# Orchard mowing robot

**Who needs it and why**
- Apple growers mow their alleys and tree strips all season and can't find drivers. They want a battery mowing robot that learns a route by remote control, then repeats it unattended.
- Growers repair it themselves with hand tools.

**Cutting**
- Main cut at least 1,600 mm, plus at least 400 mm between the trunks on one side, without barking the trees.
- Cutting height adjustable over at least 50 to 130 mm.
- Blades run at 3,000 rpm and stand still within 3 s of a stop.
- 1.2 ha a charge on level ground.

**Driving**
- Slopes to 8 degrees, wet grass included.
- At least 3.5 km/h under remote control.
- Holds its route within 150 mm.
- Chassis rated for 500 kg on a load carrier, an accessory to follow later.

**Supply**
- 50.8 V, to suit dealers' chargers.
- 4 hours at a mean 1,620 W.

**Size**
- At most 2,100 mm long, 2,700 mm wide at work and 1,100 mm high, to turn on headlands and pass under branches.
- At most 500 kg without the carrier, for farm trailers.

**Safety and weather**
- Halts at least 1 m short of an obstacle it sees.
- If it touches one, it stops before any rigid part pushes on it, across the whole main cut.
- Blade guarding to ISO 5395.
- Lives outdoors; electronics to IP43.

**Volume, cost and maker**
- 60 a year.
- Works cost aim: €17,000.
- The maker is a small farm-machine builder. Dedicated tooling may cost €8,000 in all, and two people assemble.

---

I start with the loads. I aim at 430 kg for the machine, so with the carrier full it weighs 930 kg. On 8 degrees of soft turf, taking rolling resistance as 0.08, it needs 9,120 N × (0.139 + 0.08) = 2.0 kN. On two driven wheels of 230 mm radius that is 230 N m each. Four hours at 1,620 W is 6.5 kWh.

**Fitting the cut between the wheels**

Two driven wheels in front and two castors behind let the robot turn about its own axle with two motors. Four steered, driven wheels would need eight drives, which the cost aim rules out.

A deck ahead of the wheels would be easy to reach. But mine is 810 mm long, and the battery bay and castors already reach 1,545 mm behind the axle. With the 230 mm tyre radius that makes nearly 2,600 mm, against 2,100 allowed. So the deck hangs between drive wheels and castors, where about 950 mm is free.

Two blades would have to be 810 mm across for a 1,600 mm cut with 20 mm overlap. Staggered so that they miss each other, they take 1,020 mm of length, which doesn't fit. Three would fit, at 547 mm. I take four of 465 mm because the same blade and adapter then also serve the side cutter, where a 547 mm blade would foul the castor when folded. They stand 445 mm apart, staggered by 160 mm, and cut 1,800 mm. Neighbouring tips pass 8 mm apart at the closest.

At 3,000 rpm the tips run at 73 m/s, so steel must surround them. The deck's plate and wings are 3 mm S355 and its front and rear skirts 3 mm S235, laser cut and folded, with two 8 mm ribs across the seams. Its skirts end 4 mm below the blades, where ISO 5395 asks for 3.

Cutting height changes by 110 mm. On plain 420 mm arms the deck would tilt by nearly 16 degrees, some 210 mm between its foremost and rearmost tips. So two trailing arms and an adjustable top link make a parallelogram. Deck and side cutter weigh about 99 kg, and at the lowest cut, the worst place, the actuator works 130 mm from the pivot: 969 N × 387 / 130 = 2.9 kN. I buy a self-locking 4 kN screw actuator. It only pushes the arms through a buffer, so a bump under a gauge wheel lifts the deck off it. When such a bump doubles the load on the front gauge wheel, I estimate 235 MPa in the pair of towers that hold the top link on the deck. That is right at the yield of S235, so they are 6 mm S355, which leaves a factor of 1.5 against yield; the fatigue life of their welds is to be worked out.

**Drives above the grass**

The drive wheels meet the grass before the blades do. A 130 mm square motor flange on the axle line would hang 165 mm above the ground and plough through it. I put both gearmotors in the body, 530 mm up, and run a duplex roller chain down a leg to each wheel. The motor gives 6.4 N m; × 25 × 28/13, less 7%, makes 320 N m against the 230 needed. The chain then pulls 4.5 kN, or 9 kN at peak torque, and breaks at 44.5. The gearbox's output bearings take 9.2 kN. That is only 2% above a peak resting on my assumed loss, so the maker must confirm it or the peak current come down.

I estimate 2.95 kN on each laden drive wheel. It stands 174 mm outside the leg's web, a moment of 0.51 kN m. The leg is a 6 mm S355 channel with a 10 mm pad welded inside, and the 42CrMo4 stub axle carries two 6207 bearings. Instead of an idler, the whole leg slides in slots, moved by a jack screw. A printed ASA cap at the top comes off with the wheel on, for oiling the chain.

The body is two 4 mm side plates, 3 mm floors and five 40 mm square tubes, all S235, welded and powder coated. A 12 mm doubler backs each gearbox. At 60 a year, laser and press brake need no dedicated tools.

The hood is what the tooling budget decides. An injection mould 1.5 m long is far beyond €8,000. I have the hood vacuum formed in ASA over one tool, which asks for 3 degrees of draft and generous corners. At roughly 1.8 m² it weighs about 8 kg; in 1.5 mm steel it would be 21.

**Getting between the trunks**

A fixed wing would hit the trunks, so the fifth blade sits on an arm that swings back 60 degrees. A bowed feeler runs ahead of its round guard and tells the actuator to fold, which takes a second: 90 mm at 90 mm/s. If the trunk comes faster, a 400 N gas spring in line with the actuator gives way. Its lever is 78 to 90 mm, so the disc starts to yield at 68 to 79 N across the arm's end, and the gas takes that to about 100 as it is compressed. A rubber fender spares the bark. The arm's pivot is the castors' swivel cartridge, so one set of turned parts serves three places.

Folding draws the disc in by only 229 mm. Further back, the fender would meet the castor, whose sweep it already passes by 20 mm, or 13 with the arm on its end stop. If the feeler stays pressed with the arm folded, the robot halts.

**Stopping**

The bumper gives 91 mm before it would reach the tyres, and its switches have tripped after 6.5, which leaves 84. That sets the driverless speed. At 0.45 m/s I estimate 60 mm to stop on level wet grass and 76 mm down 4 degrees. On steeper descents the speed drops to 0.25 m/s. Full speed needs the handset's enable held, with the blades off.

A blade stores 830 J. At 4 N m its motor stops it in 2 × 830 / (314 × 4) = 1.3 s; the smaller side motor takes 2.1 s. If the supply drops out, the energy goes into a brake resistor.

**Supply, boxes and cables**

Two bought packs of 50.8 V and 75 Ah hold 7.6 kWh. Satellite receiver, camera, computer, safety controller and motor controllers are bought too, and stand under the hood. Only a small interface board is our own. The bay is vented, so each unit must itself be IP43. Deck cables plug into sealed connectors in the floor and hang in slack loops, so the deck can rise and come off without rewiring. The front aerials' leads run inside the front rail.

**Putting it together**

The weldments are coated first. Then come legs, axles, gearmotors, hubs and chains, followed by castors and lift arms. The deck is built on the bench and pinned on, then the side cutter and the bumper. Electrics, front rail, packs and hood go in last. For service the hood opens 40 degrees on gas struts, and the side cutter's base comes off with six bolts.

**Against the brief**

- Main cut: met, 1,800 mm. Side cut: met, 450 mm more.
- Trunks unharmed: to be tested.
- Cutting height: met, 40 to 150 mm.
- Blades: 3,000 rpm met; stopping met by calculation, 2.1 s at worst.
- Area: 0.45 m/s × 2.25 m × 4 h = 1.46 ha before turns; to be tested.
- Slopes: torque met, 320 N m against 230. Grip on wet grass is doubtful: at a friction of 0.35 the laden front wheels hold 0.35 × 5.9 = 2.07 kN on the level, against 2.0 kN needed, and climbing takes load off them. They need more weight or grippier tyres, then a test.
- Remote speed: met, 4.2 km/h.
- Learning a route, holding it within 150 mm and halting 1 m short: to be tested. The computer is set to halt at 1.5 m.
- 500 kg carrier: missed so far. The mounts are there, but I estimate first local yield in the side plates at 1.8 to 3.7 kN, against 4.9 kN of load. The plates must be stiffened at the mounts until they yield well above 4.9 kN; by how much, and at what mass, is to be worked out. A load test must then prove them.
- Supply: met with new packs, 50.8 V and 7.6 / 1.62 = 4.7 h. Below 85% of their capacity, from age or cold, they miss the 4 hours; their maker must state what they keep.
- Size: met, about 1,900 long (1,940 with the side cutter folded), 2,370 wide with the feeler out, and 980 high over the aerials. Moving the front bumper leaves 2,100 − 1,940 − 51 = 109 mm for the one at the tail.
- Mass: to be weighed. The target is 430 kg; my group estimates add up to about 450, which leaves 50 for the stiffer plates, bumpers, edges and scanner still to come.
- Touch stop: missed, except for obstacles 250 to 800 mm high, straight ahead at driverless speed. A tall trunk reaches the satellite antenna when the bar has given only 40 mm. From full remote speed the robot needs at least 1.17² / (2 × 0.35 × 9.81) = 0.2 m. The bumper covers 748 mm each side of the centre. Beyond it the wings have pressure-sensitive edges only 30 mm deep, less than the stopping distance. There the skirt is meant to keep a foot off the blade, but the robot still pushes. Nor does anything feel an obstacle at the tail, behind the wings or beside the right one when the robot backs or turns. The front bumper must span both wings, reach low enough to feel someone lying in the grass and stand at least 91 − 40 = 51 mm further forward, so that the antenna arrives no sooner than the bar's end. The tail needs a bumper too and those bare sides of the wings need edges, with backing and turning slowed to what they can absorb. Whether standing grass trips so low a bar, and whether the robot stops within its give on wet grass, is to be tested. Above 0.45 m/s a safety-rated scanner must slow the robot before contact; its price and its false alarms in tall grass have to be worked out.
- ISO 5395: skirt depth met as drawn, 4 mm against 3; whether welding distorts the deck by more than that 1 mm is to be measured; thrown-object and foot-probe tests to come.
- IP43: met by the bought units if each is ordered to it. Our own board's box has slit grommets and no lid seal, and is to be tested. For life outdoors, paint and zinc have yet to pass a corrosion test.
- Cost: not costed; quotes must still be set against the €17,000, and against the €8,000 for the hood's tool. Folded sheet, the formed hood, the common blade and the shared cartridge serve it.
- Repair with hand tools: met for blades, motors and boxes, which are screwed on, and for chains, which have a joining link. Bearings are pressed in, so hubs, swivels and castor wheels must be sold with theirs fitted.
- Two to assemble: not shown; the deck needs a lift table, and the work is to be timed.

**Bumpers and side plates still to change**

The model that follows still has the short front bumper, the bare tail and wing backs and the unstiffened side plates, and no scanner. No robot goes to a grower until its touch stop is put right and the side plates have passed their load test, since the carrier is to fit it later.

design.py (build123d, millimetres) builds the pieces and their assembly, and ends with product, the parts list, where each made piece names the folder of its shop programs. Its other words: bodies: what moves as one, the first standing still; joins: how the copies of a body hold; joints: a tree, each at 0 in the pose drawn; stops: copies that meet at the end of a range; loops: pins that close a linkage; couples: gears, screws, belts and cables; rolls: how it runs on the floor; springs: their two ends; cables: drawn only; order: each copy with the way it comes from, and how far; show: about six seconds of the product at work; along: threaded on before the wire is fixed; carries: the load of its use; yearly: how many are made in a year; spec: the ratings, loads, sizes and flows of such a product; drives: what moves each axis; tools: tool points with their payload; unit: two parts of one bought reducer or screw; tolerances: datums, sizes and fits that matter, by piece. Part 1 of 5:

FILE: design.py
"""Autonomous orchard mowing robot: two chain-driven wheels, two castors, a four-blade deck on a lift and a swinging side cutter."""

from functools import cache
from math import asin, atan2, cos, degrees, hypot, pi, radians, sin, tan

from build123d import *


# The bumper end is the front and points to -y. The robot's right is -x.
SIDES = {"right": -1, "left": 1}
WHEEL_R, HALF_TRACK = 230, 670  # tyre 18 x 7-8
RAKE = 3.5  # the body stands nose-up about the drive axle

# Body, in its own raked axes
SIDE_X, SIDE_T, SHEET, LUG_T = 490, 4, 3, 6
INSIDE_X = SIDE_X - SIDE_T
NOSE_Y, NOSE_X, CORNER_Y, TAIL_Y = -190, 427, -98, 1075
NOSE_Z, FASCIA_H, SILL_Z = 475, 100, 488
FASCIA_SCREW_X, FASCIA_SCREW_Z, FASCIA_SEAM = (-293, -117, 117, 293), 492, 324
SOCKET_ALONG, SOCKET_Z, SOCKET_PITCH, CORNER_SCREW = 32, 520, 60, (85, 512)
CAMERA_Z, CAMERA_PITCH, VISOR_Z = 521, 112, 542
TRAY_Y, TRAY_Z = (0, 340), 412
FLOOR_Z, WALL_Y, WALL_TOP = 510, 1050, 695
DRAIN = (60, 20, 10)  # the floor falls to the wall, and both its corners there are cut away: width, length, and height up the wall
TIE_DOWN_AT, POCKET = (1028, 560), (60, 28)  # a pocket of this side and depth backs each tie-down slot
EDGE_DROP, SEAL = 13, (12, 2, 10)  # seal: width, web and sponge, which the hood squeezes by 3
CLINCH_HOLE = 8.7  # for a self-clinching nut M6
TUBE, TUBE_WALL, TUBE_R = 40, 3, 5
CROSS_Y, CASTOR_TUBE_Y, BRACE_AT = (360, 620), (905, 1000), (255, 620)
TUBE_Z = FLOOR_Z - TUBE / 2
VENT_AT, VENT_PITCH, LATCH_AT, BUFFER_AT, BUFFER_PITCH = (2, 606), 44, (350, 716), (428, 727), 26
CARRIER_BOLTS, TAIL_SCREWS = [(240, 450), (240, 530)], [(1003, 483), (1060, 530)]  # a load carrier is fixed here

# Hood
HOOD_MID, HOOD_HALF, HOOD_FLAT = 537, 739, 277
HOOD_X, HOOD_NOSE_X, HOOD_CORNER = 529, 440, 95
HOOD_TOP, HOOD_RIM, HOOD_SLOPE, HOOD_DRAFT = 784, 556, 18, 3
HOOD_WALL, HOOD_EDGE, HOOD_BAND, ARCH_HALF, ARCH_R = 4, 18, 40, 590, 16
RECESS_X, RECESS_Y, RECESS_Z, RECESS_LEAN = 405, 190, 687, 20
PANEL_H = 8
MID_PANEL = [(0, 335), (180, 450), (180, 790), (-180, 790), (-180, 450)]
SIDE_PANEL = [(215, 475), (415, 640), (415, 790), (215, 790)]
HANDLE_AT, HANDLE_PITCH, HANDLE_SLOPE, HANDLE_RAMP = (130, 594), 120, 75, 28  # leaves 31 for the fingers
HOOK_R, HOOK_DEPTH = (30, 38), 25  # the latch's hook: its radii, and how far in from the side it runs
BRACKET_X, BRACKET_Y, BRACKET_PITCH, BRACKET_DROP, BRACKET_REACH, BRACKET_T = 436, 640, 120, 39, 22, 4
HINGE_X, HINGE_Y, HINGE_T, HINGE_BORE, HOOD_PIN, HOOD_OPEN, HOOD_HOLE = 250, 1240, 10, 8.2, 12, 40, 8
STRUT_FOOT, STRUT_PIN = (BRACE_AT[0], 665), 20

# Rails and what stands on them
RAIL_D, RAIL_WALL, RAIL_BEND, RAIL_X = 25, 2.5, 40, 372
RAIL_Y, RAIL_FOOT, RAIL_TOP, RAIL_FLANGE, RAIL_CIRCLE = -274, 530, 797, 80, 54
REAR_RAIL_Y, REAR_RAIL_TOP = 1320, 650
SADDLE_H, AERIAL_X, AERIAL_PITCH, BEACON_X, BEACON_PITCH, WHIP_X = 32, -258, 76, 275, 76, -218
BEACON_SADDLE = (104, 94)
STOP_X, STOP_TILT, STOP_PITCH = -100, 8, 44  # one button on the rear rail
STOP_REACH, STOP_BACK = 39, 50  # the other stands behind the beacon, ahead of all cutters: out from its saddle, and back from the rail

# Bumper
BUMPER_D, BUMPER_WALL, BUMPER_BEND = 22, 2, 44
BUMPER_Y, BUMPER_Z, BUMPER_HALF, BUMPER_TIP = -337, 228, 706, 34
HANGER_X, HANGER_Y = 254, -147
SLEEVE, SLEEVE_Y, TAB_Y = (25.4, 1.6, 80), -238, -262  # diameter, wall and length; its rear end
ROCKER, ROCKER_TAIL, BUMPER_SWING = (25, 20), 110, 24  # the bar gives 91 along the ground, as far as the tyres let it
SPRING_ARM, REST_ARM, SPRING_D, SPRING_WIRE, SPRING_PRELOAD = 34, 62, 25, 3, 13
# Each switch looks up at its rocker's tail, which lifts straight away from it. Its thread sets the gap, and a nut locks it.
# It is surely on up to 3.2 and surely off from 6, so it has tripped when the bar has given 6.5
SENSOR_ARM, SENSOR_GAP, SENSOR_THREAD, SENSOR_L, SENSOR_SEAT = 100, 2.5, 35, 45, (52, 28, 30)  # the seat's length, width and depth under the pivot
CLEVIS = 28  # gap between a pair of lugs

# Legs: sizes are across the leg, up the leg from the axle, and out from the robot's centre plane
LEG_TILT, LEG_T, LEG_HALF, LEG_DEPTH, LEG_TOP = 20, 6, 89, 48, 403
LEG_FOOT, LEG_KNEE, TOE_W = (45, -95, 50), -40, 26  # the foot's half width, end and slope; where the flanges end; the strip that runs on from them
LEG_BOLTS = [(s * w, u) for w, u in ((48, 255), (58, 388)) for s in (-1, 1)]
LEG_SLIDE = (3, -10)  # the leg is set up or down in slots, which takes up 2% of the chain's length
YOKE_TOP, JACK_U, JACK_X, JACK_L = 421, 432, 467, 45  # a jack screw pushes on a yoke under the upper two bolts
GUARD_X, GUARD_T, GUARD_DEPTH, GUARD_TOP, GUARD_POST = 558, 2, 52, 322, 250
GUARD_SCREW_X, GUARD_SCREW_U, GUARD_PLAY = 522, (-12, 24), 0.2
SHROUD_H, SHROUD_TOP, SHROUD_SLOPE = 20, 37, 32  # the guard steps out round the hub
CAP_X, CAP_U, CAP_HALF, CAP_WALL, CAP_SCREW_U = 578, (310, 421), 97, 3, 345
CHAIN_PITCH, TEETH, CHAIN_CENTRES, CHAIN_X, TOOTH_W, ROLLER_D = 15.875, (13, 28), 327, 530, 9, 10.16  # ISO 606 10B-2, 62 links
CHAIN_ROWS, CHAIN_W, CHAIN_HALF = 16.5, 36, 7.4  # between its rows, over its pins, and half the height of its plates
GEAR_RATIO, GEAR_CIRCLE, GEAR_SPIGOT, GEAR_NOSE, GEAR_SHAFT, DOUBLER_T = 25, 100, 80, 66, 32, 12
PINION_SEAT, SHAFT_END, PINION_KEY = 511, 547, (10, 19.3)  # DIN 6885 key 10 x 8: width, and the keyway's floor from the axis
MOTOR_FLANGE, MOTOR_SPIGOT, MOTOR_SHAFT, MOTOR_CIRCLE, GEAR_LENGTH = 130, 110, 22, 145, 138
AXLE_BEARING, AXLE_BEARING_X, AXLE_SEAL = (35, 72, 17), (538, 612), (50, 72, 8)  # 6207-2RS
AXLE_SPIGOT, AXLE_PAD_T, END_WASHER = 40, 10, (56, 12)
AXLE_PAD = [(35, -45), (70, -10), (70, 273)]  # half its outline, whose seam keeps clear of the bend reliefs
HUB_D, HUB_START, HUB_FACE, HUB_NOSE, HUB_END, SPROCKET_CIRCLE, SPROCKET_BORE = 134, 519, 608, 84, 660, 96, 80
WHEEL_CIRCLE, TREAD_PITCHES, CASTOR_BLOCKS = 110, 22, 26  # ATV pattern 4 x 110

# Castors and the side cutter's pivot share one swivel cartridge; its sizes rise from the stem's collar
SWIVEL_BEARING, SWIVEL_BEARING_Z, SWIVEL_SEAL = (25, 52, 16.25), (25, 80), (40, 52, 7)  # 30205
SWIVEL_D, SWIVEL_FLANGE, SWIVEL_CIRCLE, SWIVEL_FACE, SWIVEL_ENDS, STEM_TOP = 62, 96, 80, 102, (12, 132), 125
CASTOR_X, CASTOR_Y, CASTOR_R, CASTOR_W, TRAIL, CASTOR_TURN = 432, 1365, 130, 100, 50, -34
CROWN_Z, FORK_T, FORK_GAP, CASTOR_HUB, CASTOR_BEARING = 282, 6, 112, 70, (12, 37, 12)  # 6301-2RS
ARM_HALF, CHEEK_T, ARM_BOLT_X, ARM_ROOT, CASTOR_PAD_T = 52.5, 4, 25, 886, 12

# Deck, level with the floor; its sizes are from its own centre
DECK_Y, DECK_Z, DECK_T, CUT_HEIGHT, CUT_RANGE = 678, 200, 3, 145, (40, 150)
BLADE_D, BLADE_PITCH, STAGGER, BLADE_T, BLADE_BEVEL, BLADE_EDGE = 465, 445, 160, 5, 25, (120, 30)
BLADES = [(-1.5 * BLADE_PITCH, 0), (-0.5 * BLADE_PITCH, -STAGGER), (0.5 * BLADE_PITCH, STAGGER), (1.5 * BLADE_PITCH, 0)]  # 1,800 cut, tracks overlap by 20
SEAM_X, WING_SLOPE, WING_RIM, RIGHT_FACET = 462.5, 38, 32, 45  # the right wing's sloped rim, and the angle between its facets
DECK_EDGE = [(-SEAM_X, -160), (-SEAM_X, -270), (-327.5, -405), (-115, -405), (130, -160), (SEAM_X, -160)]  # front half
WING_R, WING_BEND, WING_FACET = 238, 6, 30  # both wings' skirts: inside from the spindle, and their bend; the angle between the left one's facets
SAFETY_EDGE, SAFETY_EDGE_DROP = (30, 30), 44
RIGHT_EDGE, RIGHT_EDGE_DROP = (30, 25), 54  # it lies between the right wing's rim and its skid's weld
SKIRT_H, FLAP_X, FLAP_Z = 56, (170, 300, 430), 34  # skirts and ring end 4 below the blades, where ISO 5395 asks for 3
BLADE_MOTOR_HOLES, BLADE_SPIGOT, BLADE_SHAFT, ADAPTER_H, BLADE_SCREWS = 43, 60, 20, 38, 52
BLADE_LAND, BEVEL_RUNOUT = 0.5, 18
RIB_Y, RIB_HALF, RIB = 62, 770, (8, 32)
GAUGE_AT, GAUGE_R = (288, -340, -20), 62.5  # the rear wheel's arm leaves room to draw the lift's pin
GAUGE_W, GAUGE_REACH, GAUGE_LAP, GAUGE_T = 60, 270, 75, 5  # each wheel runs in a fork on a 60 x 40 tube

# Lift: two trailing arms and a top link. Points of arm and lever are along the arm from its pivot, and up
LINK, LINK_W, LINK_T, DROOP, LINK_PIN, TOP_OFFSET = 420, 50, 10, 8, (844, 239), (75, 110)
LIFT_X, BUSH, LINK_PIN_L, LINK_WASHER = 400, (16, 20, 2), {-1: 25, 1: 16}, 3  # the left arm locates the deck; the right one floats on longer pins
TORSION_AT, TORSION_VENT, LEVER_X, LEVER_PIN, LIFT_ANCHOR = (-30, 100), 150, 300, (30, 140), (800, 360)
HANGER_SCREWS, HANGER_FOOT = (-100, 0, 100), 30
STOP_CUT, BEAM_HALF, BUFFER, BUFFER_SEAT = 155, 375, (40, 15), 44  # the deck can ride up to this cut
BEAM_W, TOWER_TOE, TOWER_H, TOWER_PLAY = 60, 55, 65, 0.6  # the towers' reach ahead of the deck's centre, height over it, and play on the beam
ACTUATOR_SHUT, EYE_W, POST_THREAD = 245, 24.6, 16

# Side cutter, on the left
SWING_AT, SWING_ARM, SWING_RANGE, SWING_CRANK, SWING_ANCHOR = (660, 940), 457.5, 60, 90, 555
SWING_STOP, SWING_BUFFER, BREAKAWAY_L, BREAKAWAY_STROKE = 61, (115, 76), 260, 100  # the stop's angle and where it meets the arm; the gas spring
HEAD_HINGE, HEAD_FLOAT, FINGER_W = (175, 40), 15, 24
BASE_T, BASE_BOLTS = 8, [(-140, -170), (-60, -170), (25, -170), (-235, -25), (-335, 95), (-500, 45)]
SIDE_GUARD_R, FENDER, SKID_D = 243, (16, 50), 12
FEELER_AT, FEELER_D, FEELER_Z, FEELER_SWING = (-140, -130), 10, 42, 50
FEELER_PATH = (16, 190, 70, 30, 25, 105, 300)  # tail, straight, elbow angle and radius, straight, bow angle and radius; it leads the fender by 118

# Electrics. Boxed units: length, width, height; where each one stands; columns and rows of sockets on its top
PACK, PACK_X, PACK_Y, PACK_FEET, STRAP_X, STRAP_T, PAD_T = (390, 380, 205), 210, 620, (300, 280), 125, 2, 4
UNITS = {
    "Computer": ((190, 130, 60), "front", [(-115, -78)], (6, 1)),
    "RTK receiver": ((100, 80, 35), "front", [(-365, -55)], (2, 1)),
    "Radio receiver": ((100, 80, 35), "front", [(365, -55)], (3, 1)),
    "Converter": ((140, 60, 40), "tray", [(0, 45)], (2, 1)),
    "Fuse block": ((140, 70, 45), "tray", [(0, 125)], (6, 2)),
    "Contactor": ((80, 50, 75), "tray", [(-70, 205), (70, 205)], (3, 1)),
    "Battery fuse block": ((100, 70, 45), "tray", [(-85, 290)], (3, 2)),
    "Safety controller": ((120, 80, 45), "tray", [(72, 290)], (5, 3)),
    "Tilt sensor": ((44, 36, 26), "front", [(255, -22)], (1, 1)),
    "Traction controller": ((180, 115, 65), "tray", [(-270, 262), (270, 262)], (5, 1)),
    "Blade controller": ((75, 120, 40), "plate", [(x, 960) for x in (-290, -174, -58, 58, 174)], (2, 2)),
    "Actuator driver": ((75, 120, 40), "plate", [(290, 960)], (2, 4)),
    "Brake chopper": ((140, 60, 60), "lane", [(-446, 490)], (2, 1)),
    "Brake resistor": ((180, 60, 30), "lane", [(-446, 760)], (1, 1)),
}
FOOT_T, EAR, SOCKET_H = 3, 15, 6
ISOLATOR, ISOLATOR_Z, ISOLATOR_PITCH, KNOB_D = (70, 64, 48), 640, 54, 36
HEAT_PLATE, HEAT_PLATE_Y, HEAT_SCREWS = (740, 150, 10), 960, [(-358, 952), (358, 952)]
BOARD, BOARD_HOLES, BOX_AT, BOX, BOX_WALL, BOARD_Z = (110, 80, 1.6), (100, 70), (120, -80), (150, 104, 42), 3, 10
BULKHEADS = [(x, 862) for x in (-290, -174, 50, 95, 140, 185, 230, 345, 390)]
WALL_GLANDS = [(-116, 545), (116, 545)]
FRONT_GLANDS = [(-175, -160), (175, -160)]
GROMMET = (16, 22, 17.6, 10)  # panel hole, collar, lip and bore
PORT_HOLE, PORT_FLATS, BULKHEAD_ENDS = 20.3, 24, (-30, 45)  # glands and bulkhead connectors have the thread M20 x 1.5
DECK_CABLE, CLIP_REACH, CLIP_T, CLIP_R = 12, 19, 1.2, 8  # the blade motors' cable and its P-clips
RING_GRIP = 0.02  # a bearing's outer ring is this much tight in its N7 seat

# Sizes that follow from those above
BODY = Pos(0, 0, WHEEL_R) * Rot(-RAKE, 0, 0) * Pos(0, 0, -WHEEL_R)
X, Y, Z = Vector(1, 0, 0), Vector(0, 1, 0), Vector(0, 0, 1)


def spot(place, x=0, y=0, z=0):
    """Where a point of a placed piece lies."""
    return (place * Pos(x, y, z)).position


def heading(place, x=0, y=0, z=0):
    """Where a direction of a placed piece points."""
    return spot(place, x, y, z) - place.position


def polar(r, angle, about=(0, 0)):
    return about[0] + r * cos(radians(angle)), about[1] + r * sin(radians(angle))


def bolt_circle(d, count=4, start=45, about=(0, 0)):
    return [polar(d / 2, start + 360 * k / count, about) for k in range(count)]


def on_leg(w, u):
    """A point of the left leg in the body's side view."""
    return polar(w, -LEG_TILT, polar(u, 90 - LEG_TILT, (0, WHEEL_R)))


def droop(cut):
    """How steeply the lift's links hang at a cutting height."""
    return degrees(asin(sin(radians(DROOP)) + (CUT_HEIGHT - cut) / LINK))


def on_arm(point, cut=CUT_HEIGHT):
    """A point of the lift arm in the side view."""
    return polar(point[1], 90 - droop(cut), polar(point[0], -droop(cut), LIFT_PIVOT))


def level(y, z):
    """A point of the body's side view, above the floor."""
    return tuple(spot(BODY, 0, y, z))[1:]


def roof(y, inset=0):
    """Height of the hood's outside, or of a parallel face under it."""
    flat = HOOD_FLAT - inset * tan(radians(HOOD_SLOPE / 2))
    return HOOD_TOP - inset - max(abs(y - HOOD_MID) - flat, 0) * tan(radians(HOOD_SLOPE))


PITCH_R = [CHAIN_PITCH / 2 / sin(pi / n) for n in TEETH]
CHAIN_LEAN = degrees(asin((PITCH_R[1] - PITCH_R[0]) / CHAIN_CENTRES))
GEAR_BOLTS = bolt_circle(GEAR_CIRCLE, about=(0, CHAIN_CENTRES))
SPROCKET_W = CHAIN_ROWS + TOOTH_W
WEB_X, HUB_X = SIDE_X + LEG_T, CHAIN_X + SPROCKET_W / 2
FACET = degrees(atan2(CORNER_Y - NOSE_Y, SIDE_X - NOSE_X))
ROCKER_Z = NOSE_Z - ROCKER_TAIL * sin(radians(BUMPER_SWING)) - ROCKER[1] / 2 * cos(radians(BUMPER_SWING))
SPRING_L = NOSE_Z - ROCKER_Z - ROCKER[1] / 2
LIFT_PIVOT = polar(LINK, 180 - DROOP, LINK_PIN)
TOP_PIVOT, TOP_PIN = ((y + TOP_OFFSET[0], z + TOP_OFFSET[1]) for y, z in (LIFT_PIVOT, LINK_PIN))
LINK_PLAY = {s: (length - LINK_WASHER - BUSH[2] - LINK_T) / 2 for s, length in LINK_PIN_L.items()}
ARM_X = {s: LIFT_X - play - BUSH[2] - LINK_T for s, play in LINK_PLAY.items()}
LEVER_FACE = TORSION_AT[0] + TUBE / 2 + BUFFER[1] + LUG_T
FLOAT = round(droop(CUT_RANGE[0]) - droop(STOP_CUT), 2)
UP_STOP = Pos(Vector(0, *LINK_PIN) - Vector(0, *on_arm((LINK, 0), STOP_CUT))) * BODY * Pos(0, CASTOR_TUBE_Y[0], FLOOR_Z - TUBE - BUFFER[1] - LUG_T)
ARM_Z = CROWN_Z + SWIVEL_FACE
ARM_SEAT = FLOOR_Z - TUBE - CASTOR_PAD_T
KINK_Y = (WHEEL_R + (ARM_SEAT - WHEEL_R) / cos(radians(RAKE)) - ARM_Z - LUG_T) / tan(radians(RAKE))
EAR_AT = polar(SWING_CRANK, 90 - SWING_RANGE / 2)
POST_AT, POST_H = (-SWING_ANCHOR, EAR_AT[1]), SWIVEL_FACE - EYE_W - 0.4
CEILING = HOOD_TOP - HOOD_WALL
HINGE_SEAT = Pos(0, HINGE_Y, roof(HINGE_Y)) * Rot(-HOOD_SLOPE, 0, 0) * Pos(0, -BRACKET_PITCH / 2, -HOOD_WALL)
HINGE_AT = tuple(spot(HINGE_SEAT, 0, BRACKET_PITCH / 2, -BRACKET_DROP))[1:]
STRUT_HEAD = (BRACKET_Y + BRACKET_PITCH / 2, CEILING - BRACKET_DROP)
STRUT_L = hypot(STRUT_HEAD[0] - STRUT_FOOT[0], STRUT_HEAD[1] - STRUT_FOOT[1])
HANDLE_SEAT = Pos(HANDLE_AT[0], HOOD_MID - HOOD_HALF, HOOD_RIM) * Rot(90 - HOOD_DRAFT, 0, 0) * Pos(0, HANDLE_AT[1] - HOOD_RIM, 0)
PITCH = {3: 0.5, 4: 0.7, 5: 0.8, 6: 1, 8: 1.25, 10: 1.5, 12: 1.75, 16: 2, 20: 2.5}
CLEAR = {3: 3.4, 4: 4.5, 5: 5.5, 6: 6.6, 8: 9, 10: 11, 12: 13.5, 16: 17.5}


# Features


def outline(points, radius=0, on=Plane.XY):
    """A closed sketch; a point's third number rounds that corner."""
    with BuildSketch(on) as sketch:
        Polygon(*[p[:2] for p in points], align=None)
        for p in points:
            if r := p[2] if len(p) > 2 else radius:
                fillet(sketch.vertices().sort_by_distance((*p[:2], 0))[0], r)
    return sketch.sketch


def plate(points, t, radius=0, on=Plane.XY, mode=Mode.ADD):
    extrude(outline(points, radius, on), t, dir=on.z_dir, mode=mode)


def oblong(length, width, at=(0, 0)):
    return [(at[0] + i * length / 2, at[1] + j * width / 2) for i, j in ((-1, -1), (1, -1), (1, 1), (-1, 1))]


def block(length, width, z0, z1, at=(0, 0), radius=0, on=Plane.XY, mode=Mode.ADD):
    plate(oblong(length, width, at), z1 - z0, radius, on.offset(z0), mode)


def boss(d, z0, z1, points=((0, 0),), on=Plane.XY, mode=Mode.ADD):
    with BuildSketch(on.offset(z0)) as sketch:
        with Locations(*points):
            Circle(d / 2)
    extrude(sketch.sketch, z1 - z0, dir=on.z_dir, mode=mode)


def holes(d, z0, z1, points=((0, 0),), on=Plane.XY):
    boss(d, z0, z1, points, on, Mode.SUBTRACT)


def window(length, width, z0, z1, at=(0, 0), radius=0, on=Plane.XY):
    block(length, width, z0, z1, at, radius, on, Mode.SUBTRACT)


def slot(a, b, d, t):
    with BuildSketch() as sketch:
        SlotCenterPoint((Vector(*a) + Vector(*b)) / 2, b, d)
    extrude(sketch.sketch, t, mode=Mode.SUBTRACT)


def both_sides(half):
    """A symmetric outline, from the half on its +y side."""
    return half + [(p[0], -p[1], *p[2:]) for p in half[::-1]]


def hexagon(flats, z0, z1, mode=Mode.ADD):
    plate(bolt_circle(flats / cos(pi / 6), 6, 0), z1 - z0, on=Plane.XY.offset(z0), mode=mode)


def turned(points, mode=Mode.ADD):
    """Revolves (radius, z) points about Z; a third number chamfers that corner."""
    with BuildSketch(Plane.XZ) as sketch:
        Polygon(*[p[:2] for p in points], align=None)
        for p in points:
            if len(p) > 2:
                chamfer(sketch.vertices().sort_by_distance((*p[:2], 0))[0], p[2])
    revolve(sketch.sketch, Axis.Z, mode=mode)


def blind_hole(d, mouth, depth):
    """The room of a blind thread on the Z axis, with its drilled end; depth is signed."""
    way, r = depth / abs(depth), (d - PITCH[d]) / 2
    floor = mouth + depth + way * 3 * PITCH[d]
    with BuildPart() as room:
        turned([(0, mouth), (d / 2, mouth), (d / 2, mouth + depth), (r, mouth + depth), (r, floor), (0, floor + way * r * tan(radians(31)))])
    return room.part


def tapped(d, mouth, depth, points=((0, 0),)):
    room = blind_hole(d, mouth, depth)
    add([room.translate((*p, 0), transform=True) for p in points], mode=Mode.SUBTRACT)


def flange(a, b, t, angle, leg, r=0, on=Plane.XY):
    """Folds a flange up (+) or down from the edge a-b of a sheet that lies to its left.
    leg is its flat length, or its outline as (out, along) from a's end to b's. Gives the flange's plane."""
    r, p, q, up = r or t, on.from_local_coords(a), on.from_local_coords(b), on.z_dir
    along, width = (q - p).normalized(), (q - p).length
    hinge = Axis(p + up * (t + r if angle > 0 else -r), -along if angle > 0 else along)
    revolve(Face(Wire.make_polygon([p, q, q + up * t, p + up * t])), hinge, abs(angle))
    start, out, normal = (v.rotate(hinge, abs(angle)) for v in (p - hinge.position, along.cross(up), up))
    face = Plane(hinge.position + start, out, normal)
    plate([(0, 0), *(leg if isinstance(leg, list) else [(leg, 0), (leg, width)]), (0, width)], t, on=face)
    return face


def rim(corners, t, angle, legs, relief, r=0, splay=0):
    """Folds mitred flanges along an open run of corners, each stopped short of its neighbours by the relief. splay slants the run's two ends.
    Gives each flange's plane and its far edge."""
    ways = [(Vector(*b) - Vector(*a)).normalized() for a, b in zip(corners, corners[1:])]
    mitres = [tan(radians(u.get_angle(v) / 2)) for u, v in zip(ways, ways[1:])]
    stand_off, folds = (r or t) * abs(sin(radians(angle))), []
    for k, (way, leg) in enumerate(zip(ways, legs)):
        a = Vector(*corners[k]) + way * relief * (k > 0)
        b = Vector(*corners[k + 1]) - way * relief * (k < len(ways) - 1)
        start, end = ([(out, (stand_off + out * cos(radians(angle))) * mitres[i]) for out in (t, leg)] if 0 <= i < len(mitres) else [(leg, leg * splay)] for i in (k - 1, k))
        first, last = [(out, -more) for out, more in start], [(out, (b - a).length + more) for out, more in end]
        folds.append((flange(tuple(a)[:2], tuple(b)[:2], t, angle, first + last[::-1], r), first[-1], last[-1]))
    return folds


def bent_tube(points, d, wall, radius):
    with BuildLine() as path:
        FilletPolyline(*points, radius=radius)
    with BuildSketch(Plane(points[0], z_dir=Vector(*points[1]) - Vector(*points[0]))) as section:
        Circle(d / 2)
        if wall:
            Circle(d / 2 - wall, mode=Mode.SUBTRACT)
    sweep(section.sketch, path.wire())


def square_tube(length, width=TUBE):
    block(width, TUBE, -length / 2, length / 2, radius=TUBE_R)
    window(width - 2 * TUBE_WALL, TUBE - 2 * TUBE_WALL, -length / 2, length / 2, radius=TUBE_R - TUBE_WALL)


def unit_screws(size):
    """Fixing holes in the two ears of a boxed unit."""
    rows = (-size[1] / 2 + 10, size[1] / 2 - 10) if size[0] > 150 else (0,)
    return [(s * (size[0] + EAR) / 2, y) for s in (-1, 1) for y in rows]


def unit_sockets(name):
    (length, width, height), (columns, rows) = UNITS[name][0], UNITS[name][3]
    return [((i - (columns - 1) / 2) * length / columns, (j - (rows - 1) / 2) * width / rows if rows > 1 else -0.3 * width) for j in range(rows) for i in range(columns)]


def on_shelf(shelf, at, points):
    """Points of a boxed unit in the body's plan; in the "lane" beside the right pack it stands lengthwise."""
    return shifted([(-y, x) for x, y in points] if shelf == "lane" else points, at)


def deck_holes(shelf):
    """Fixing holes for the units on the "front" floor, in the "tray", in the "lane" or on the heat "plate"."""
    return [p for size, where, spots, grid in UNITS.values() if where == shelf for at in spots for p in on_shelf(shelf, at, unit_screws(size))]


def shifted(points, by):
    return [(x + by[0], y + by[1]) for x, y in points]


def blade_motor_seat(z0, z1, at=(0, 0)):
    holes(BLADE_SPIGOT + 0.4, z0, z1, [at])
    holes(CLEAR[8], z0, z1, oblong(2 * BLADE_MOTOR_HOLES, 2 * BLADE_MOTOR_HOLES, at))


def swivel_seat():
    holes(SWIVEL_D + 0.4, 0, LUG_T)
    holes(CLEAR[8], 0, LUG_T, bolt_circle(SWIVEL_CIRCLE))


# Body


STRAP_SCREWS = [(s * PACK_X + i * STRAP_X, PACK_Y + j * (PACK[1] / 2 + 22)) for s in (-1, 1) for i in (-1, 1) for j in (-1, 1)]
CASTOR_BOLTS = [(i * ARM_BOLT_X, y) for i in (-1, 1) for y in (CASTOR_TUBE_Y[0] + 4, CASTOR_TUBE_Y[1] - 4)]
EDGE_FLAT = HOOD_FLAT - EDGE_DROP * tan(radians(HOOD_SLOPE / 2))
TOP_EDGE = [(y, roof(y, EDGE_DROP)) for y in (TAIL_Y, HOOD_MID + EDGE_FLAT, HOOD_MID - EDGE_FLAT, CORNER_Y)]
VENT_SCREWS = [(-VENT_PITCH / 2, VENT_PITCH / 2), (VENT_PITCH / 2, -VENT_PITCH / 2)]
STOP_SCREWS = [(k * STOP_PITCH / 2, k * 20) for k in (-1, 1)]


def leg_slots(d, t, points):
    for w, u in points:
        slot(*(on_leg(w, u + slide) for slide in LEG_SLIDE), d, t)


@cache
def make_side_plate():
    lobe, rear = TRAY_Z - 5, TUBE_Z - 30
    with BuildPart() as part:
        plate([(CORNER_Y, NOSE_Z), (-5, NOSE_Z), (-5, lobe), (383, lobe), (383, SILL_Z), (860, SILL_Z), (875, rear), (1025, rear), (TAIL_Y, 535), *TOP_EDGE], SIDE_T, 4)
        holes(GEAR_NOSE + 2, 0, SIDE_T, [on_leg(0, CHAIN_CENTRES)])
        holes(CLEAR[10], 0, SIDE_T, [on_leg(*p) for p in GEAR_BOLTS])
        leg_slots(CLEAR[12], SIDE_T, LEG_BOLTS)
        holes(CLEAR[12], 0, SIDE_T, CARRIER_BOLTS)
        holes(8, 0, SIDE_T, TAIL_SCREWS)
        window(32, 32, 0, SIDE_T, (CASTOR_TUBE_Y[0], TUBE_Z), 2)  # the cross tube drains here, and takes a carrier's square peg
        window(22, 30, 0, SIDE_T, TIE_DOWN_AT, 2)  # tie-down slot
        window(32, 32, 0, SIDE_T, VENT_AT, 8)
        holes(4, 0, SIDE_T, shifted(VENT_SCREWS, VENT_AT))
        leg_slots(8, SIDE_T, [(0, GUARD_POST)])  # room for the guard post's stud
        holes(22.4, 0, SIDE_T, [LATCH_AT])
        holes(CLEAR[6], 0, SIDE_T, shifted([(-BUFFER_PITCH / 2, 0), (BUFFER_PITCH / 2, 0)], BUFFER_AT))
    return part.part


@cache
def make_corner_plate():
    with BuildPart() as part:
        block(148, 134, 0, SIDE_T, (-19, -5), 8)
        window(32, 32, 0, SIDE_T, radius=2)
    return part.part


@cache
def make_gear_doubler():
    foot, rear = TRAY_Z + 8, CARRIER_BOLTS[0][0] + 22
    with BuildPart() as part:  # leads the leg's moment to the tray and the brace
        plate([(12, foot), (rear, foot), (rear, 580), on_leg(80, JACK_U), on_leg(-80, JACK_U), (40, 560), (12, 540)], DOUBLER_T, 10)
        holes(GEAR_SPIGOT + 0.3, 0, DOUBLER_T, [on_leg(0, CHAIN_CENTRES)])
        holes(CLEAR[10], 0, DOUBLER_T, [on_leg(*p) for p in GEAR_BOLTS])
        leg_slots(CLEAR[12], DOUBLER_T, LEG_BOLTS)
        holes(12, 0, DOUBLER_T, CARRIER_BOLTS)
    return part.part


@cache
def make_jack_lug():
    reach = INSIDE_X - JACK_X
    with BuildPart() as part:
        plate([(-18, -14, 6), (18, -14, 6), (18, reach), (-18, reach)], DOUBLER_T)
        holes(10, 0, DOUBLER_T)
    return part.part


@cache
def make_leg_yoke():
    w, u = LEG_BOLTS[-1]
    with BuildPart() as part:
        plate([(-w - 15, u - 15), (w + 15, u - 15), (w + 15, u + 15), (30, YOKE_TOP), (-30, YOKE_TOP), (-w - 15, u + 15)], DOUBLER_T, 8)
        holes(126, 0, DOUBLER_T, [(0, CHAIN_CENTRES - LEG_SLIDE[1])])  # passes over the gearbox
        holes(CLEAR[12], 0, DOUBLER_T, LEG_BOLTS[2:])
    return part.part


@cache
def make_cross_tube():
    with BuildPart() as part:
        square_tube(2 * INSIDE_X)
        holes(6, TUBE / 2 - TUBE_WALL, TUBE / 2, on=Plane.XZ)  # vent for welding
    return part.part


@cache
def make_castor_pad():
    front, rear = CASTOR_TUBE_Y
    with BuildPart() as part:
        block(2 * (INSIDE_X - CASTOR_X), rear - front + 28, 0, CASTOR_PAD_T, (0, (front + rear) / 2), 4)
        holes(10, 0, CASTOR_PAD_T, CASTOR_BOLTS)
    return part.part


MAIN_SCREWS = STRAP_SCREWS + HEAT_SCREWS + deck_holes("lane")


@cache
def make_main_floor():
    end, wall, (width, length, rise) = WALL_Y - 2 * SHEET, WALL_TOP - FLOOR_Z - 2 * SHEET, DRAIN
    half = INSIDE_X - width
    side = [(INSIDE_X, TRAY_Y[1]), (INSIDE_X, end - length), (half, end - length, 3), (half, end)]
    with BuildPart() as part:
        plate(side + [(-x, *rest) for x, *rest in side[::-1]], SHEET)
        flange((half, end), (-half, end), SHEET, 90, [(rise, 0, 3), (rise, -width), (wall, -width), (wall, 2 * half + width), (rise, 2 * half + width), (rise, 2 * half, 3)])
        holes(CLINCH_HOLE, 0, SHEET, MAIN_SCREWS)
        holes(PORT_HOLE, 0, SHEET, BULKHEADS)
        holes(20.6, 0, SHEET, [p for s in (-1, 1) for p in oblong(*PACK_FEET, (s * PACK_X, PACK_Y))])
        holes(KNOB_D + 2, -WALL_Y, SHEET - WALL_Y, [(0, ISOLATOR_Z - FLOOR_Z)], Plane.XZ)
        holes(CLEAR[5], -WALL_Y, SHEET - WALL_Y, [(k * ISOLATOR_PITCH / 2, ISOLATOR_Z - FLOOR_Z) for k in (-1, 1)], Plane.XZ)
        holes(PORT_HOLE, -WALL_Y, SHEET - WALL_Y, shifted(WALL_GLANDS, (0, -FLOOR_Z)), Plane.XZ)
    return part.part


POCKET_AT = (WALL_Y - SHEET - POCKET[0] / 2, TIE_DOWN_AT[1])


@cache
def make_tie_down_pocket():
    low, high = -POCKET[0] / 2, POCKET[0] / 2 - 2 * SHEET
    corners = [(high, low), (high, high), (low, high)]
    with BuildPart() as part:  # welded shut but for its underside, where what comes through the slot falls into the floor's drain
        plate([(low, low), *corners], SHEET)
        rim(corners, SHEET, -90, [POCKET[1] - SHEET] * 2, 0.5)
    return part.part


@cache
def make_motor_tray():
    front, rear = TRAY_Y[0] + 2 * SHEET, TRAY_Y[1] - 2 * SHEET
    with BuildPart() as part:
        plate([(-INSIDE_X, front), (INSIDE_X, front), (INSIDE_X, rear), (-INSIDE_X, rear)], SHEET)
        flange((-INSIDE_X, front), (INSIDE_X, front), SHEET, 90, NOSE_Z - TRAY_Z - 2 * SHEET)
        flange((INSIDE_X, rear), (-INSIDE_X, rear), SHEET, 90, FLOOR_Z - TRAY_Z - 2 * SHEET)
        holes(CLINCH_HOLE, 0, SHEET, deck_holes("tray"))
        holes(7, 0, SHEET, [(-440, 305), (440, 305)])  # drains
    return part.part


def facet(side):
    """The outer face of the fascia's cut corner: z points out, y up, and x runs toward the side plate on the left."""
    return Pos(side * NOSE_X, NOSE_Y, 0) * Rot(0, 0, side * FACET) * Rot(90, 0, 0)


BOX_SCREWS = unit_screws(BOX)
FRONT_SCREWS = deck_holes("front") + shifted(BOX_SCREWS, BOX_AT)


@cache
def make_front_floor():
    front = NOSE_Y + 3 * SHEET
    edge = lambda side, along: tuple(spot(facet(side), side * along, 0, -3 * SHEET))[:2]
    corner = 3 * SHEET * tan(radians(FACET / 2))
    with BuildPart() as part:
        plate([edge(1, corner), edge(1, 104), (INSIDE_X, -84), (INSIDE_X, TRAY_Y[0] + SHEET), (-INSIDE_X, TRAY_Y[0] + SHEET), (-INSIDE_X, -84), edge(-1, 104), edge(-1, corner)], SHEET)
        flange((-320, front), (320, front), SHEET, 90, 25)
        holes(CLINCH_HOLE, -NOSE_Y - 2 * SHEET, -NOSE_Y - SHEET, [(x, FASCIA_SCREW_Z - NOSE_Z) for x in FASCIA_SCREW_X], Plane.XZ)
        for side in (-1, 1):
            flange(*[edge(side, CORNER_SCREW[0] + 14 * k) for k in (-side, side)], SHEET, 90, 46)
            holes(CLINCH_HOLE, -2 * SHEET, -SHEET, [(side * CORNER_SCREW[0], CORNER_SCREW[1] - NOSE_Z)], Plane(facet(side)))
        holes(CLINCH_HOLE, 0, SHEET, FRONT_SCREWS)
        holes(CLEAR[10], 0, SHEET, [(s * HANGER_X, HANGER_Y + SPRING_ARM) for s in (-1, 1)])
        holes(PORT_HOLE, 0, SHEET, FRONT_GLANDS)
    return part.part


RAIL_SCREWS = bolt_circle(RAIL_CIRCLE, 3, 30)
FASCIA = Pos(0, NOSE_Y + SHEET, 0) * Rot(90, 0, 0)


@cache
def make_fascia():
    with BuildPart() as part:
        block(2 * FASCIA_SEAM, FASCIA_H, 0, SHEET, (0, NOSE_Z + FASCIA_H / 2))
        holes(CLEAR[6], 0, SHEET, [(x, FASCIA_SCREW_Z) for x in FASCIA_SCREW_X])
        window(96, 18, 0, SHEET, (0, CAMERA_Z), 4)
        holes(CLEAR[4], 0, SHEET, [(s * CAMERA_PITCH / 2, CAMERA_Z) for s in (-1, 1)])
    return part.part


@cache
def make_left_fascia_corner():
    setback = 2 * SHEET * tan(radians(FACET / 2))
    half, top, face = NOSE_X - setback, NOSE_Z + FASCIA_H, Plane(FASCIA.inverse() * facet(1))
    with BuildPart() as part:  # welded to the fascia and the side plate from behind; the seams show
        plate([(FASCIA_SEAM, NOSE_Z), (half, NOSE_Z), (half, top), (FASCIA_SEAM, top)], SHEET)
        flange((half, NOSE_Z), (half, top), SHEET, -FACET, hypot(SIDE_X - NOSE_X, CORNER_Y - NOSE_Y) - setback - SHEET / tan(radians(FACET)))
        holes(CLEAR[8], 0, SHEET, shifted(RAIL_SCREWS, (RAIL_X, RAIL_FOOT)))
        holes(GROMMET[0], 0, SHEET, [(RAIL_X, RAIL_FOOT)])  # cables go up inside the rail
        window(30, 30, -SHEET, 0, (SOCKET_ALONG, SOCKET_Z), 2, face)
        holes(CLEAR[5], -SHEET, 0, [(SOCKET_ALONG, SOCKET_Z + k * SOCKET_PITCH / 2) for k in (-1, 1)], face)
        holes(CLEAR[6], -SHEET, 0, [CORNER_SCREW], face)
    return part.part


@cache
def make_right_fascia_corner():
    corner = make_left_fascia_corner()
    with BuildPart() as part:
        add(corner)
        mirror(about=Plane.YZ, mode=Mode.REPLACE)
    return part.part


@cache
def make_visor():
    with BuildPart() as part:
        block(120, 78, 0, 2, (0, -39))
        left = flange((60, -78), (60, 0), 2, -15, [(88, 20), (88, 78)])
        right = flange((-60, 0), (-60, -78), 2, -15, [(88, 0), (88, 58)])
        flange((88, 20), (88, 78), 2, -75, 14, on=left)
        flange((88, 0), (88, 58), 2, -75, 14, on=right)
    return part.part


# Hood

ARCH_SIDE = [(ARCH_HALF + 6, HOOD_RIM - 40), (ARCH_HALF, roof(HOOD_MID + ARCH_HALF) - HOOD_BAND), (HOOD_FLAT - 6, HOOD_TOP - HOOD_BAND)]
ARCH = shifted(ARCH_SIDE + [(-y, z) for y, z in ARCH_SIDE[::-1]], (HOOD_MID, 0))


def hood_recess(inset):
    grow = inset * tan(radians(45 - RECESS_LEAN / 2))
    with BuildPart() as part:
        with BuildSketch(Plane.XY.offset(RECESS_Z - inset)):
            Polygon(*oblong(2 * (RECESS_X + grow), 500, (0, RECESS_Y + grow - 250)), align=None)
        extrude(amount=120, taper=-RECESS_LEAN)
        fillet([e for e in part.edges() if e.center().Z < RECESS_Z + 100], 12 + inset)
    return part.part


def hood_panel(corners, inset):
    foot = outline(corners, 26)
    with BuildSketch(Plane.XY.offset(HOOD_TOP - inset)) as sketch:
        add(foot)
        if inset:
            offset(amount=-inset * tan(pi / 8))
    return sketch.sketch


def hood_form(inset):
    """The hood's closed shape, inset from its outside; at one wall it is the forming tool."""
    lean, slope = radians(HOOD_DRAFT), radians(HOOD_SLOPE)
    foot, top, corner = HOOD_RIM - 30, HOOD_TOP - inset, HOOD_HALF - HOOD_CORNER
    quarter = [(HOOD_NOSE_X, -HOOD_HALF), (HOOD_X, -corner), (HOOD_X, corner), (HOOD_NOSE_X, HOOD_HALF)]
    flat, arch, recess = HOOD_FLAT - inset * tan(slope / 2), outline(ARCH, ARCH_R), hood_recess(inset)
    panels = [hood_panel(corners, inset) for corners in (MID_PANEL, SIDE_PANEL, [(-x, y) for x, y in reversed(SIDE_PANEL)])]
    with BuildPart() as part:
        with BuildSketch(Plane.XY.offset(foot)):
            Polygon(*shifted(quarter + [(-x, -y) for x, y in quarter], (0, HOOD_MID)), align=None)
            offset(amount=30 * tan(lean) - inset / cos(lean), kind=Kind.INTERSECTION)
        extrude(amount=HOOD_TOP + 10 - foot, taper=HOOD_DRAFT)
        low = top - 600 * tan(slope)
        plate(shifted([(-flat - 600, foot), (flat + 600, foot), (flat + 600, low), (flat, top), (-flat, top), (-flat - 600, low)], (HOOD_MID, 0)), 1200, on=Plane.YZ.offset(-600), mode=Mode.INTERSECT)
        fillet([e for e in part.edges() if e.center().Z > foot + 1], HOOD_EDGE - inset)
        with BuildSketch(Plane.YZ.offset(-HOOD_X - 32)):  # each side arch keeps a narrow lip where it is trimmed
            add(arch)
            if inset < HOOD_WALL:
                offset(amount=HOOD_WALL - inset)
            split(bisect_by=Plane.XZ.offset(-foot), keep=Keep.BOTTOM)
        extrude(amount=2 * (HOOD_X + 32))
        fillet([e for e in part.edges(Select.NEW) if e.center().Z > foot + 1], 8 + inset)
        add(recess, mode=Mode.SUBTRACT)
        fillet(part.edges(Select.NEW), HOOD_EDGE - 2 - inset)
        for panel in panels:
            extrude(panel, PANEL_H, taper=45)
        steps = [e for e in part.edges() if min((e @ u).Z for u in (0, 0.5, 1)) > top - 0.01 and abs((e @ 0).Z - (e @ 1).Z) < 0.01 and abs(e.center().X) < 450 and abs(e.center().Y - HOOD_MID) < flat - 10]
        fillet([e for e in steps if e.center().Z > top + 1], 15 - inset)
        fillet([e for e in steps if e.center().Z < top + 1], 10 + inset)
    return part.part


HOOD_SCREWS = [(Pos(0, BRACKET_Y, CEILING) if x == BRACKET_X else HINGE_SEAT) * Pos(s * (x + BRACKET_REACH), k * BRACKET_PITCH / 2, HOOD_WALL) for x in (BRACKET_X, HINGE_X) for s in (-1, 1) for k in (-1, 1)]
HANDLE_SCREWS = [HANDLE_SEAT * Pos(k * HANDLE_PITCH / 2, 0, 0) for k in (-1, 1)]


@cache
def make_hood():
    outside, inside = hood_form(0), hood_form(HOOD_WALL)
    with BuildPart() as part:
        add(outside)
        add(inside, mode=Mode.SUBTRACT)
        block(2 * (HOOD_X + 1), 2 * HOOD_HALF + 20, HOOD_RIM, HOOD_TOP + 20, (0, HOOD_MID), mode=Mode.INTERSECT)
        for at in HOOD_SCREWS + HANDLE_SCREWS:
            holes(HOOD_HOLE, -HOOD_WALL - 1, 1, on=Plane(at))  # room for the plastic to grow
    return part.part


@cache
def make_handle():
    with BuildPart() as part:
        block(72, 18, 0, 2)
        for s in (-1, 1):
            ramp = flange((s * 36, -s * 9), (s * 36, s * 9), 2, -HANDLE_SLOPE, HANDLE_RAMP)
            flange((HANDLE_RAMP, 0), (HANDLE_RAMP, 18), 2, HANDLE_SLOPE, [(20, 0, 6), (20, 18, 6)], on=ramp)
        holes(CLEAR[6], -HANDLE_RISE, 2 - HANDLE_RISE, [(k * HANDLE_PITCH / 2, 0) for k in (-1, 1)])
    return part.part


HANDLE_RISE = HANDLE_RAMP * sin(radians(HANDLE_SLOPE)) + 6 * (1 - cos(radians(HANDLE_SLOPE)))


@cache
def make_hood_bracket():
    half, t = BRACKET_PITCH / 2, BRACKET_T
    with BuildPart() as part:
        plate([(2 * t, -half - 12), (38, -half - 12, 6), (38, half + 12, 6), (2 * t, half + 12)], t)
        flange((2 * t, half + 12), (2 * t, -half - 12), t, -90, [(BRACKET_DROP + 3, 0, 10), (BRACKET_DROP + 3, 2 * half + 24, 10)])
        holes(CLINCH_HOLE, 0, t, [(BRACKET_REACH, k * half) for k in (-1, 1)])
        holes(6, 0, t, [(k * half, t - BRACKET_DROP) for k in (-1, 1)], Plane.YZ)
    return part.part


@cache
def make_hinge_arm():
    (y, z), tube, foot = HINGE_AT, CASTOR_TUBE_Y[1] + TUBE / 2, FLOOR_Z - TUBE + 6
    with BuildPart() as part:  # stands on the rear cross tube and the wall
        plate([(tube, foot), (WALL_Y + 10, foot, 10), (y + 14, z - 14, 10), (y + 14, z + 14, 10), (WALL_Y + 20, WALL_TOP - 40, 10), (WALL_Y, WALL_TOP - 40), (WALL_Y, FLOOR_Z), (tube, FLOOR_Z)], HINGE_T)
        holes(HINGE_BORE, 0, HINGE_T, [HINGE_AT])
    return part.part

@cache
def make_strut_lug():
    drop = STRUT_FOOT[1] - BRACE_AT[1] - TUBE / 2
    with BuildPart() as part:
        plate([(-14, -drop), (14, -drop), (11, 11, 8), (-11, 11, 8)], LUG_T)
        holes(6, 0, LUG_T)
    return part.part


@cache
def make_latch_keeper():
    bar = CEILING - LATCH_AT[1] - HOOK_R[0] + 0.05
    with BuildPart() as part:  # a hasp straight above the latch's axis, so that a pull on the hood can't turn the hook
        block(60, 30, 0, 2, (-33, 0))
        flange((-3, -15), (-3, 15), 2, -90, [(bar + 6, 0, 4), (bar + 6, 30, 4)])
        window(12, 14, -1, 1, (0, 2 - bar + 7), 1, Plane.YZ)
    return part.part


# Rails and bumper

RAIL_START = NOSE_Y - SIDE_T
FRONT_RAIL = [(s * RAIL_X, y, z) for s, order in ((-1, 1), (1, -1)) for y, z in [(RAIL_START, RAIL_FOOT), (RAIL_Y, RAIL_FOOT), (RAIL_Y, RAIL_TOP)][::order]]
REAR_RAIL = [(s * RAIL_X, y, z) for s, order in ((-1, 1), (1, -1)) for y, z in [(CASTOR_TUBE_Y[1] + TUBE / 2, TUBE_Z), (REAR_RAIL_Y, TUBE_Z), (REAR_RAIL_Y, REAR_RAIL_TOP)][::order]]
BUMPER_BAR = [(-BUMPER_HALF - BUMPER_TIP, BUMPER_TIP, 0), (-BUMPER_HALF, 0, 0), (BUMPER_HALF, 0, 0), (BUMPER_HALF + BUMPER_TIP, BUMPER_TIP, 0)]
BUMPER_HANGER = [(0, HANGER_Y, ROCKER_Z - ROCKER[1] / 2), (0, HANGER_Y, BUMPER_Z), (0, BUMPER_Y + 4, BUMPER_Z)]
ANTENNA_LEAD, RAIL_PORT_D, RAIL_DRAIN_Y, HANGER_DRAIN_Y = 10, 12, 1150, -215
RAIL_PORTS = (AERIAL_X, ANTENNA_LEAD, BEACON_X + 14, BEACON_X + 36)


@cache
def make_front_rail():
    with BuildPart() as part:
        bent_tube(FRONT_RAIL, RAIL_D, RAIL_WALL, RAIL_BEND)
        holes(RAIL_PORT_D, RAIL_TOP - RAIL_D, RAIL_TOP, [(x, RAIL_Y) for x in RAIL_PORTS])  # cable ways underneath, which pass an SMA or two-way plug
    return part.part


@cache
def make_rear_rail():
    with BuildPart() as part:
        bent_tube(REAR_RAIL, RAIL_D, RAIL_WALL, RAIL_BEND)
        holes(4, TUBE_Z - RAIL_D, TUBE_Z, [(RAIL_X, RAIL_DRAIN_Y)])  # drain
    return part.part


@cache
def make_rail_flange():
    with BuildPart() as part:
        boss(RAIL_FLANGE, 0, SIDE_T)
        holes(RAIL_D - 2 * RAIL_WALL, 0, SIDE_T)
        holes(CLEAR[8], 0, SIDE_T, RAIL_SCREWS)
    return part.part


def saddle(length, width):
    """A channel whose notched ends sit on a rail, which runs along x, SADDLE_H under its top."""
    half = length / 2 - 2 * SHEET
    block(2 * half, width, 0, SHEET)
    for s in (-1, 1):
        flange((s * half, -s * width / 2), (s * half, s * width / 2), SHEET, -90, SADDLE_H - 2 * SHEET - 5)
    holes(RAIL_D, -length / 2, length / 2, [(0, SHEET - SADDLE_H)], Plane.YZ)


@cache
def make_aerial_saddle():
    with BuildPart() as part:
        saddle(140, 44)
        holes(12.3, 0, SHEET, [(k * AERIAL_PITCH / 2, 0) for k in (-1, 1)])
    return part.part


@cache
def make_antenna_saddle():
    with BuildPart() as part:
        saddle(84, 56)
        holes(12.2, 0, SHEET)
    return part.part


@cache
def make_beacon_saddle():
    with BuildPart() as part:
        saddle(*BEACON_SADDLE)
        holes(12, 0, SHEET)
        holes(CLEAR[5], 0, SHEET, [(0, k * BEACON_PITCH / 2) for k in (-1, 1)])
    return part.part


FRONT_STOP_AT = (BEACON_X + BEACON_SADDLE[0] / 2 + STOP_REACH, RAIL_Y + STOP_BACK)


@cache
def make_stop_bracket():
    root, half, lap = 2 * SHEET - STOP_REACH, 28, 66
    with BuildPart() as part:  # its leg is welded flat on the end of the beacon's saddle
        plate([(root, -lap), (root + 6, -lap, 4), (root + 30, -half, 10), (34, -half, 8), (34, half, 8), (root, half)], SHEET)
        flange((root, half), (root, -lap), SHEET, -90, 12)
        holes(12.3, 0, SHEET)
        holes(CLEAR[5], 0, SHEET, STOP_SCREWS)
    return part.part


@cache
def make_rear_saddle():
    with BuildPart() as part:
        saddle(84, 56)
        holes(12.3, 0, SHEET)
        holes(CLEAR[5], 0, SHEET, STOP_SCREWS)
    return part.part


ANTENNA_THREAD = (15.875, 25.4 / 11, 13)  # 5/8-11 UNC, the survey antenna mount: diameter, pitch, length
STUD_COLLAR, STUD_RELIEF_D, RELIEF = 14, 12.6, 5


@cache
def make_antenna_stud():
    r, neck, start = ANTENNA_THREAD[0] / 2, STUD_RELIEF_D / 2, STUD_COLLAR + RELIEF
    with BuildPart() as part:
        turned([(0, -SHEET), (6, -SHEET, 0.5), (6, 0), (14, 0, 0.5), (14, STUD_COLLAR, 0.5), (neck, STUD_COLLAR), (neck, start), (r, start), (r, start + ANTENNA_THREAD[2], 1.5), (0, start + ANTENNA_THREAD[2])])
    return part.part


@cache
def make_bumper_bar():
    with BuildPart() as part:
        bent_tube(BUMPER_BAR, BUMPER_D, BUMPER_WALL, BUMPER_BEND)
    return part.part


@cache
def make_bumper_hanger():
    with BuildPart() as part:
        bent_tube(BUMPER_HANGER, BUMPER_D, BUMPER_WALL, BUMPER_BEND)
        holes(BUMPER_D, -BUMPER_D, BUMPER_D, [(BUMPER_Y, BUMPER_Z)], Plane.YZ)  # coped to the bar
        holes(4, BUMPER_Z - BUMPER_D, BUMPER_Z, [(0, HANGER_DRAIN_Y)])  # drain
    return part.part


@cache
def make_bumper_sleeve():
    d, wall, length = SLEEVE
    with BuildPart() as part:
        boss(d, 0, length)
        holes(d - 2 * wall, 0, length)
    return part.part


@cache
def make_bumper_tab():
    with BuildPart() as part:
        block(34, 44, 0, SHEET, radius=5)
    return part.part


ROCKER_BORE = 10.2


@cache
def make_rocker():
    with BuildPart() as part:
        block(*ROCKER, -20, ROCKER_TAIL)
        holes(ROCKER_BORE, -ROCKER[0] / 2, ROCKER[0] / 2, on=Plane.YZ)
        holes(10, -ROCKER[1] / 2, ROCKER[1] / 2, [(0, SPRING_ARM)], Plane.XZ)
    return part.part


REST_AT = (REST_ARM, -ROCKER[1] / 2 - 5)


@cache
def make_bumper_lug():
    top, end, foot = NOSE_Z - ROCKER_Z, SENSOR_ARM + SENSOR_SEAT[1] / 2 + 2, -SENSOR_SEAT[2]
    with BuildPart() as part:
        plate([(-26, top), (-18, -17, 10), (REST_ARM - 10, foot, 20), (end, foot), (end, top)], LUG_T)
        holes(10.2, 0, LUG_T, [(0, 0), REST_AT])
    return part.part


@cache
def make_switch_seat():
    with BuildPart() as part:  # bridges a pair of bumper lugs
        block(*SENSOR_SEAT[:2], 0, LUG_T, radius=3)
        holes(12, 0, LUG_T)
    return part.part


@cache
def make_bumper_spring():
    with BuildPart() as part:
        boss(SPRING_D, 0, SPRING_L)
        holes(SPRING_D - 2 * SPRING_WIRE, 0, SPRING_L)
    return part.part


# Legs

LEG_BEND = 10


def leg_outline(inset, top):
    """From top down one flank, round the foot and up the other, inset from the leg's outside."""
    toe, sole, slope = LEG_FOOT
    knee = sole + (LEG_HALF - toe) * tan(radians(slope))
    half = [(toe - inset * tan(radians(slope / 2)), sole + inset), (LEG_HALF - inset, knee + inset * tan(radians(45 - slope / 2))), (LEG_HALF - inset, top)]
    return [(-w, u) for w, u in half[::-1]] + half


@cache
def make_leg():
    half, length, depth = LEG_HALF - LEG_T - LEG_BEND, LEG_TOP - LEG_KNEE, LEG_DEPTH - LEG_T - LEG_BEND
    (toe, sole), relief = leg_outline(SHEET, 0)[3], LEG_KNEE - LEG_T
    side = [(toe, sole, 4), (toe + (relief - sole) / tan(radians(LEG_FOOT[2])), relief), (half - 4, relief, 2), (half - 4, LEG_KNEE, 2), (half, LEG_KNEE), (half, LEG_TOP)]
    with BuildPart() as part:
        plate(side + [(-w, *rest) for w, *rest in side[::-1]], LEG_T)
        flange((half, LEG_KNEE), (half, LEG_TOP), LEG_T, 90, [(depth, 0, 4), (depth, length, 4)], LEG_BEND)
        flange((-half, LEG_TOP), (-half, LEG_KNEE), LEG_T, 90, [(depth, 0, 4), (depth, length, 4)], LEG_BEND)
        holes(AXLE_SPIGOT, 0, LEG_T)
        window(92, 104, 0, LEG_T, (0, CHAIN_CENTRES - sum(LEG_SLIDE) / 2), 10)  # slides past the gearbox's nose and screws
        holes(CLEAR[12], 0, LEG_T, LEG_BOLTS)
        holes(6, -LEG_HALF, LEG_HALF, [(u, GUARD_SCREW_X - SIDE_X) for u in (*GUARD_SCREW_U, CAP_SCREW_U)], Plane.YZ)
        holes(6, 0, LEG_T, [(0, GUARD_POST)])
    return part.part


@cache
def make_leg_toe():
    toe, sole, slope = LEG_FOOT
    setback = 2 * SHEET * tan(radians(slope / 2))
    with BuildPart() as part:
        block(2 * (toe - setback), TOE_W, 0, SHEET)
        for s in (-1, 1):
            flange((s * (toe - setback), -s * TOE_W / 2), (s * (toe - setback), s * TOE_W / 2), SHEET, slope, (LEG_HALF - toe) / cos(radians(slope)) - setback)
    return part.part


@cache
def make_axle_pad():
    with BuildPart() as part:  # welded all round, it leads the axle's moment to the leg's flanges and takes the lower two bolts
        plate(AXLE_PAD + [(-w, u) for w, u in AXLE_PAD[::-1]], AXLE_PAD_T, 8)
        holes(AXLE_SPIGOT, 0, AXLE_PAD_T)
        holes(12, 0, AXLE_PAD_T, LEG_BOLTS[:2])
        holes(24, 0, AXLE_PAD_T, [(0, GUARD_POST)])  # room for a socket on the guard post
    return part.part


@cache
def make_chain_guard():
    corners, leg = leg_outline(GUARD_T - GUARD_PLAY, GUARD_TOP), GUARD_DEPTH - 2 * GUARD_T
    with BuildPart() as part:
        plate(corners, GUARD_T)
        rim(corners, GUARD_T, -90, [leg, leg + 8, leg + 8, leg + 8, leg], 0.5)
        holes(HUB_D + 3, 0, GUARD_T)
        holes(26, 0, GUARD_T, [(0, CHAIN_CENTRES)])  # room for the pinion's screw
        holes(CLEAR[6], 0, GUARD_T, [(0, GUARD_POST)])
        holes(CLEAR[6], -100, 100, [(u, GUARD_SCREW_X - GUARD_X + GUARD_T) for u in GUARD_SCREW_U], Plane.YZ)
    return part.part


@cache
def make_hub_shroud():
    corners, slope, hole = leg_outline(3 * GUARD_T - GUARD_PLAY, SHROUD_TOP), radians(SHROUD_SLOPE), HUB_D + 3
    inner, outer = (hole**2 / 4 - SHROUD_TOP**2) ** 0.5 + 2, corners[-1][0] - 0.5
    with BuildPart() as part:  # keeps grass from winding round the hub
        plate(corners, GUARD_T)
        rim(corners, GUARD_T, -90, [SHROUD_H - 2 * GUARD_T] * 5, 0.5, splay=1 / tan(slope))
        holes(hole, 0, GUARD_T)
        for a, b in ((outer, inner), (-inner, -outer)):
            flange((a, SHROUD_TOP), (b, SHROUD_TOP), GUARD_T, -SHROUD_SLOPE, (SHROUD_H - GUARD_T - 0.5) / sin(slope))
    return part.part


@cache
def make_guard_tab():
    with BuildPart() as part:
        block(24, 58, 0, GUARD_T, radius=5)
        holes(CLEAR[6], 0, GUARD_T, [(0, k * (GUARD_SCREW_U[1] - GUARD_SCREW_U[0]) / 2) for k in (-1, 1)])
    return part.part
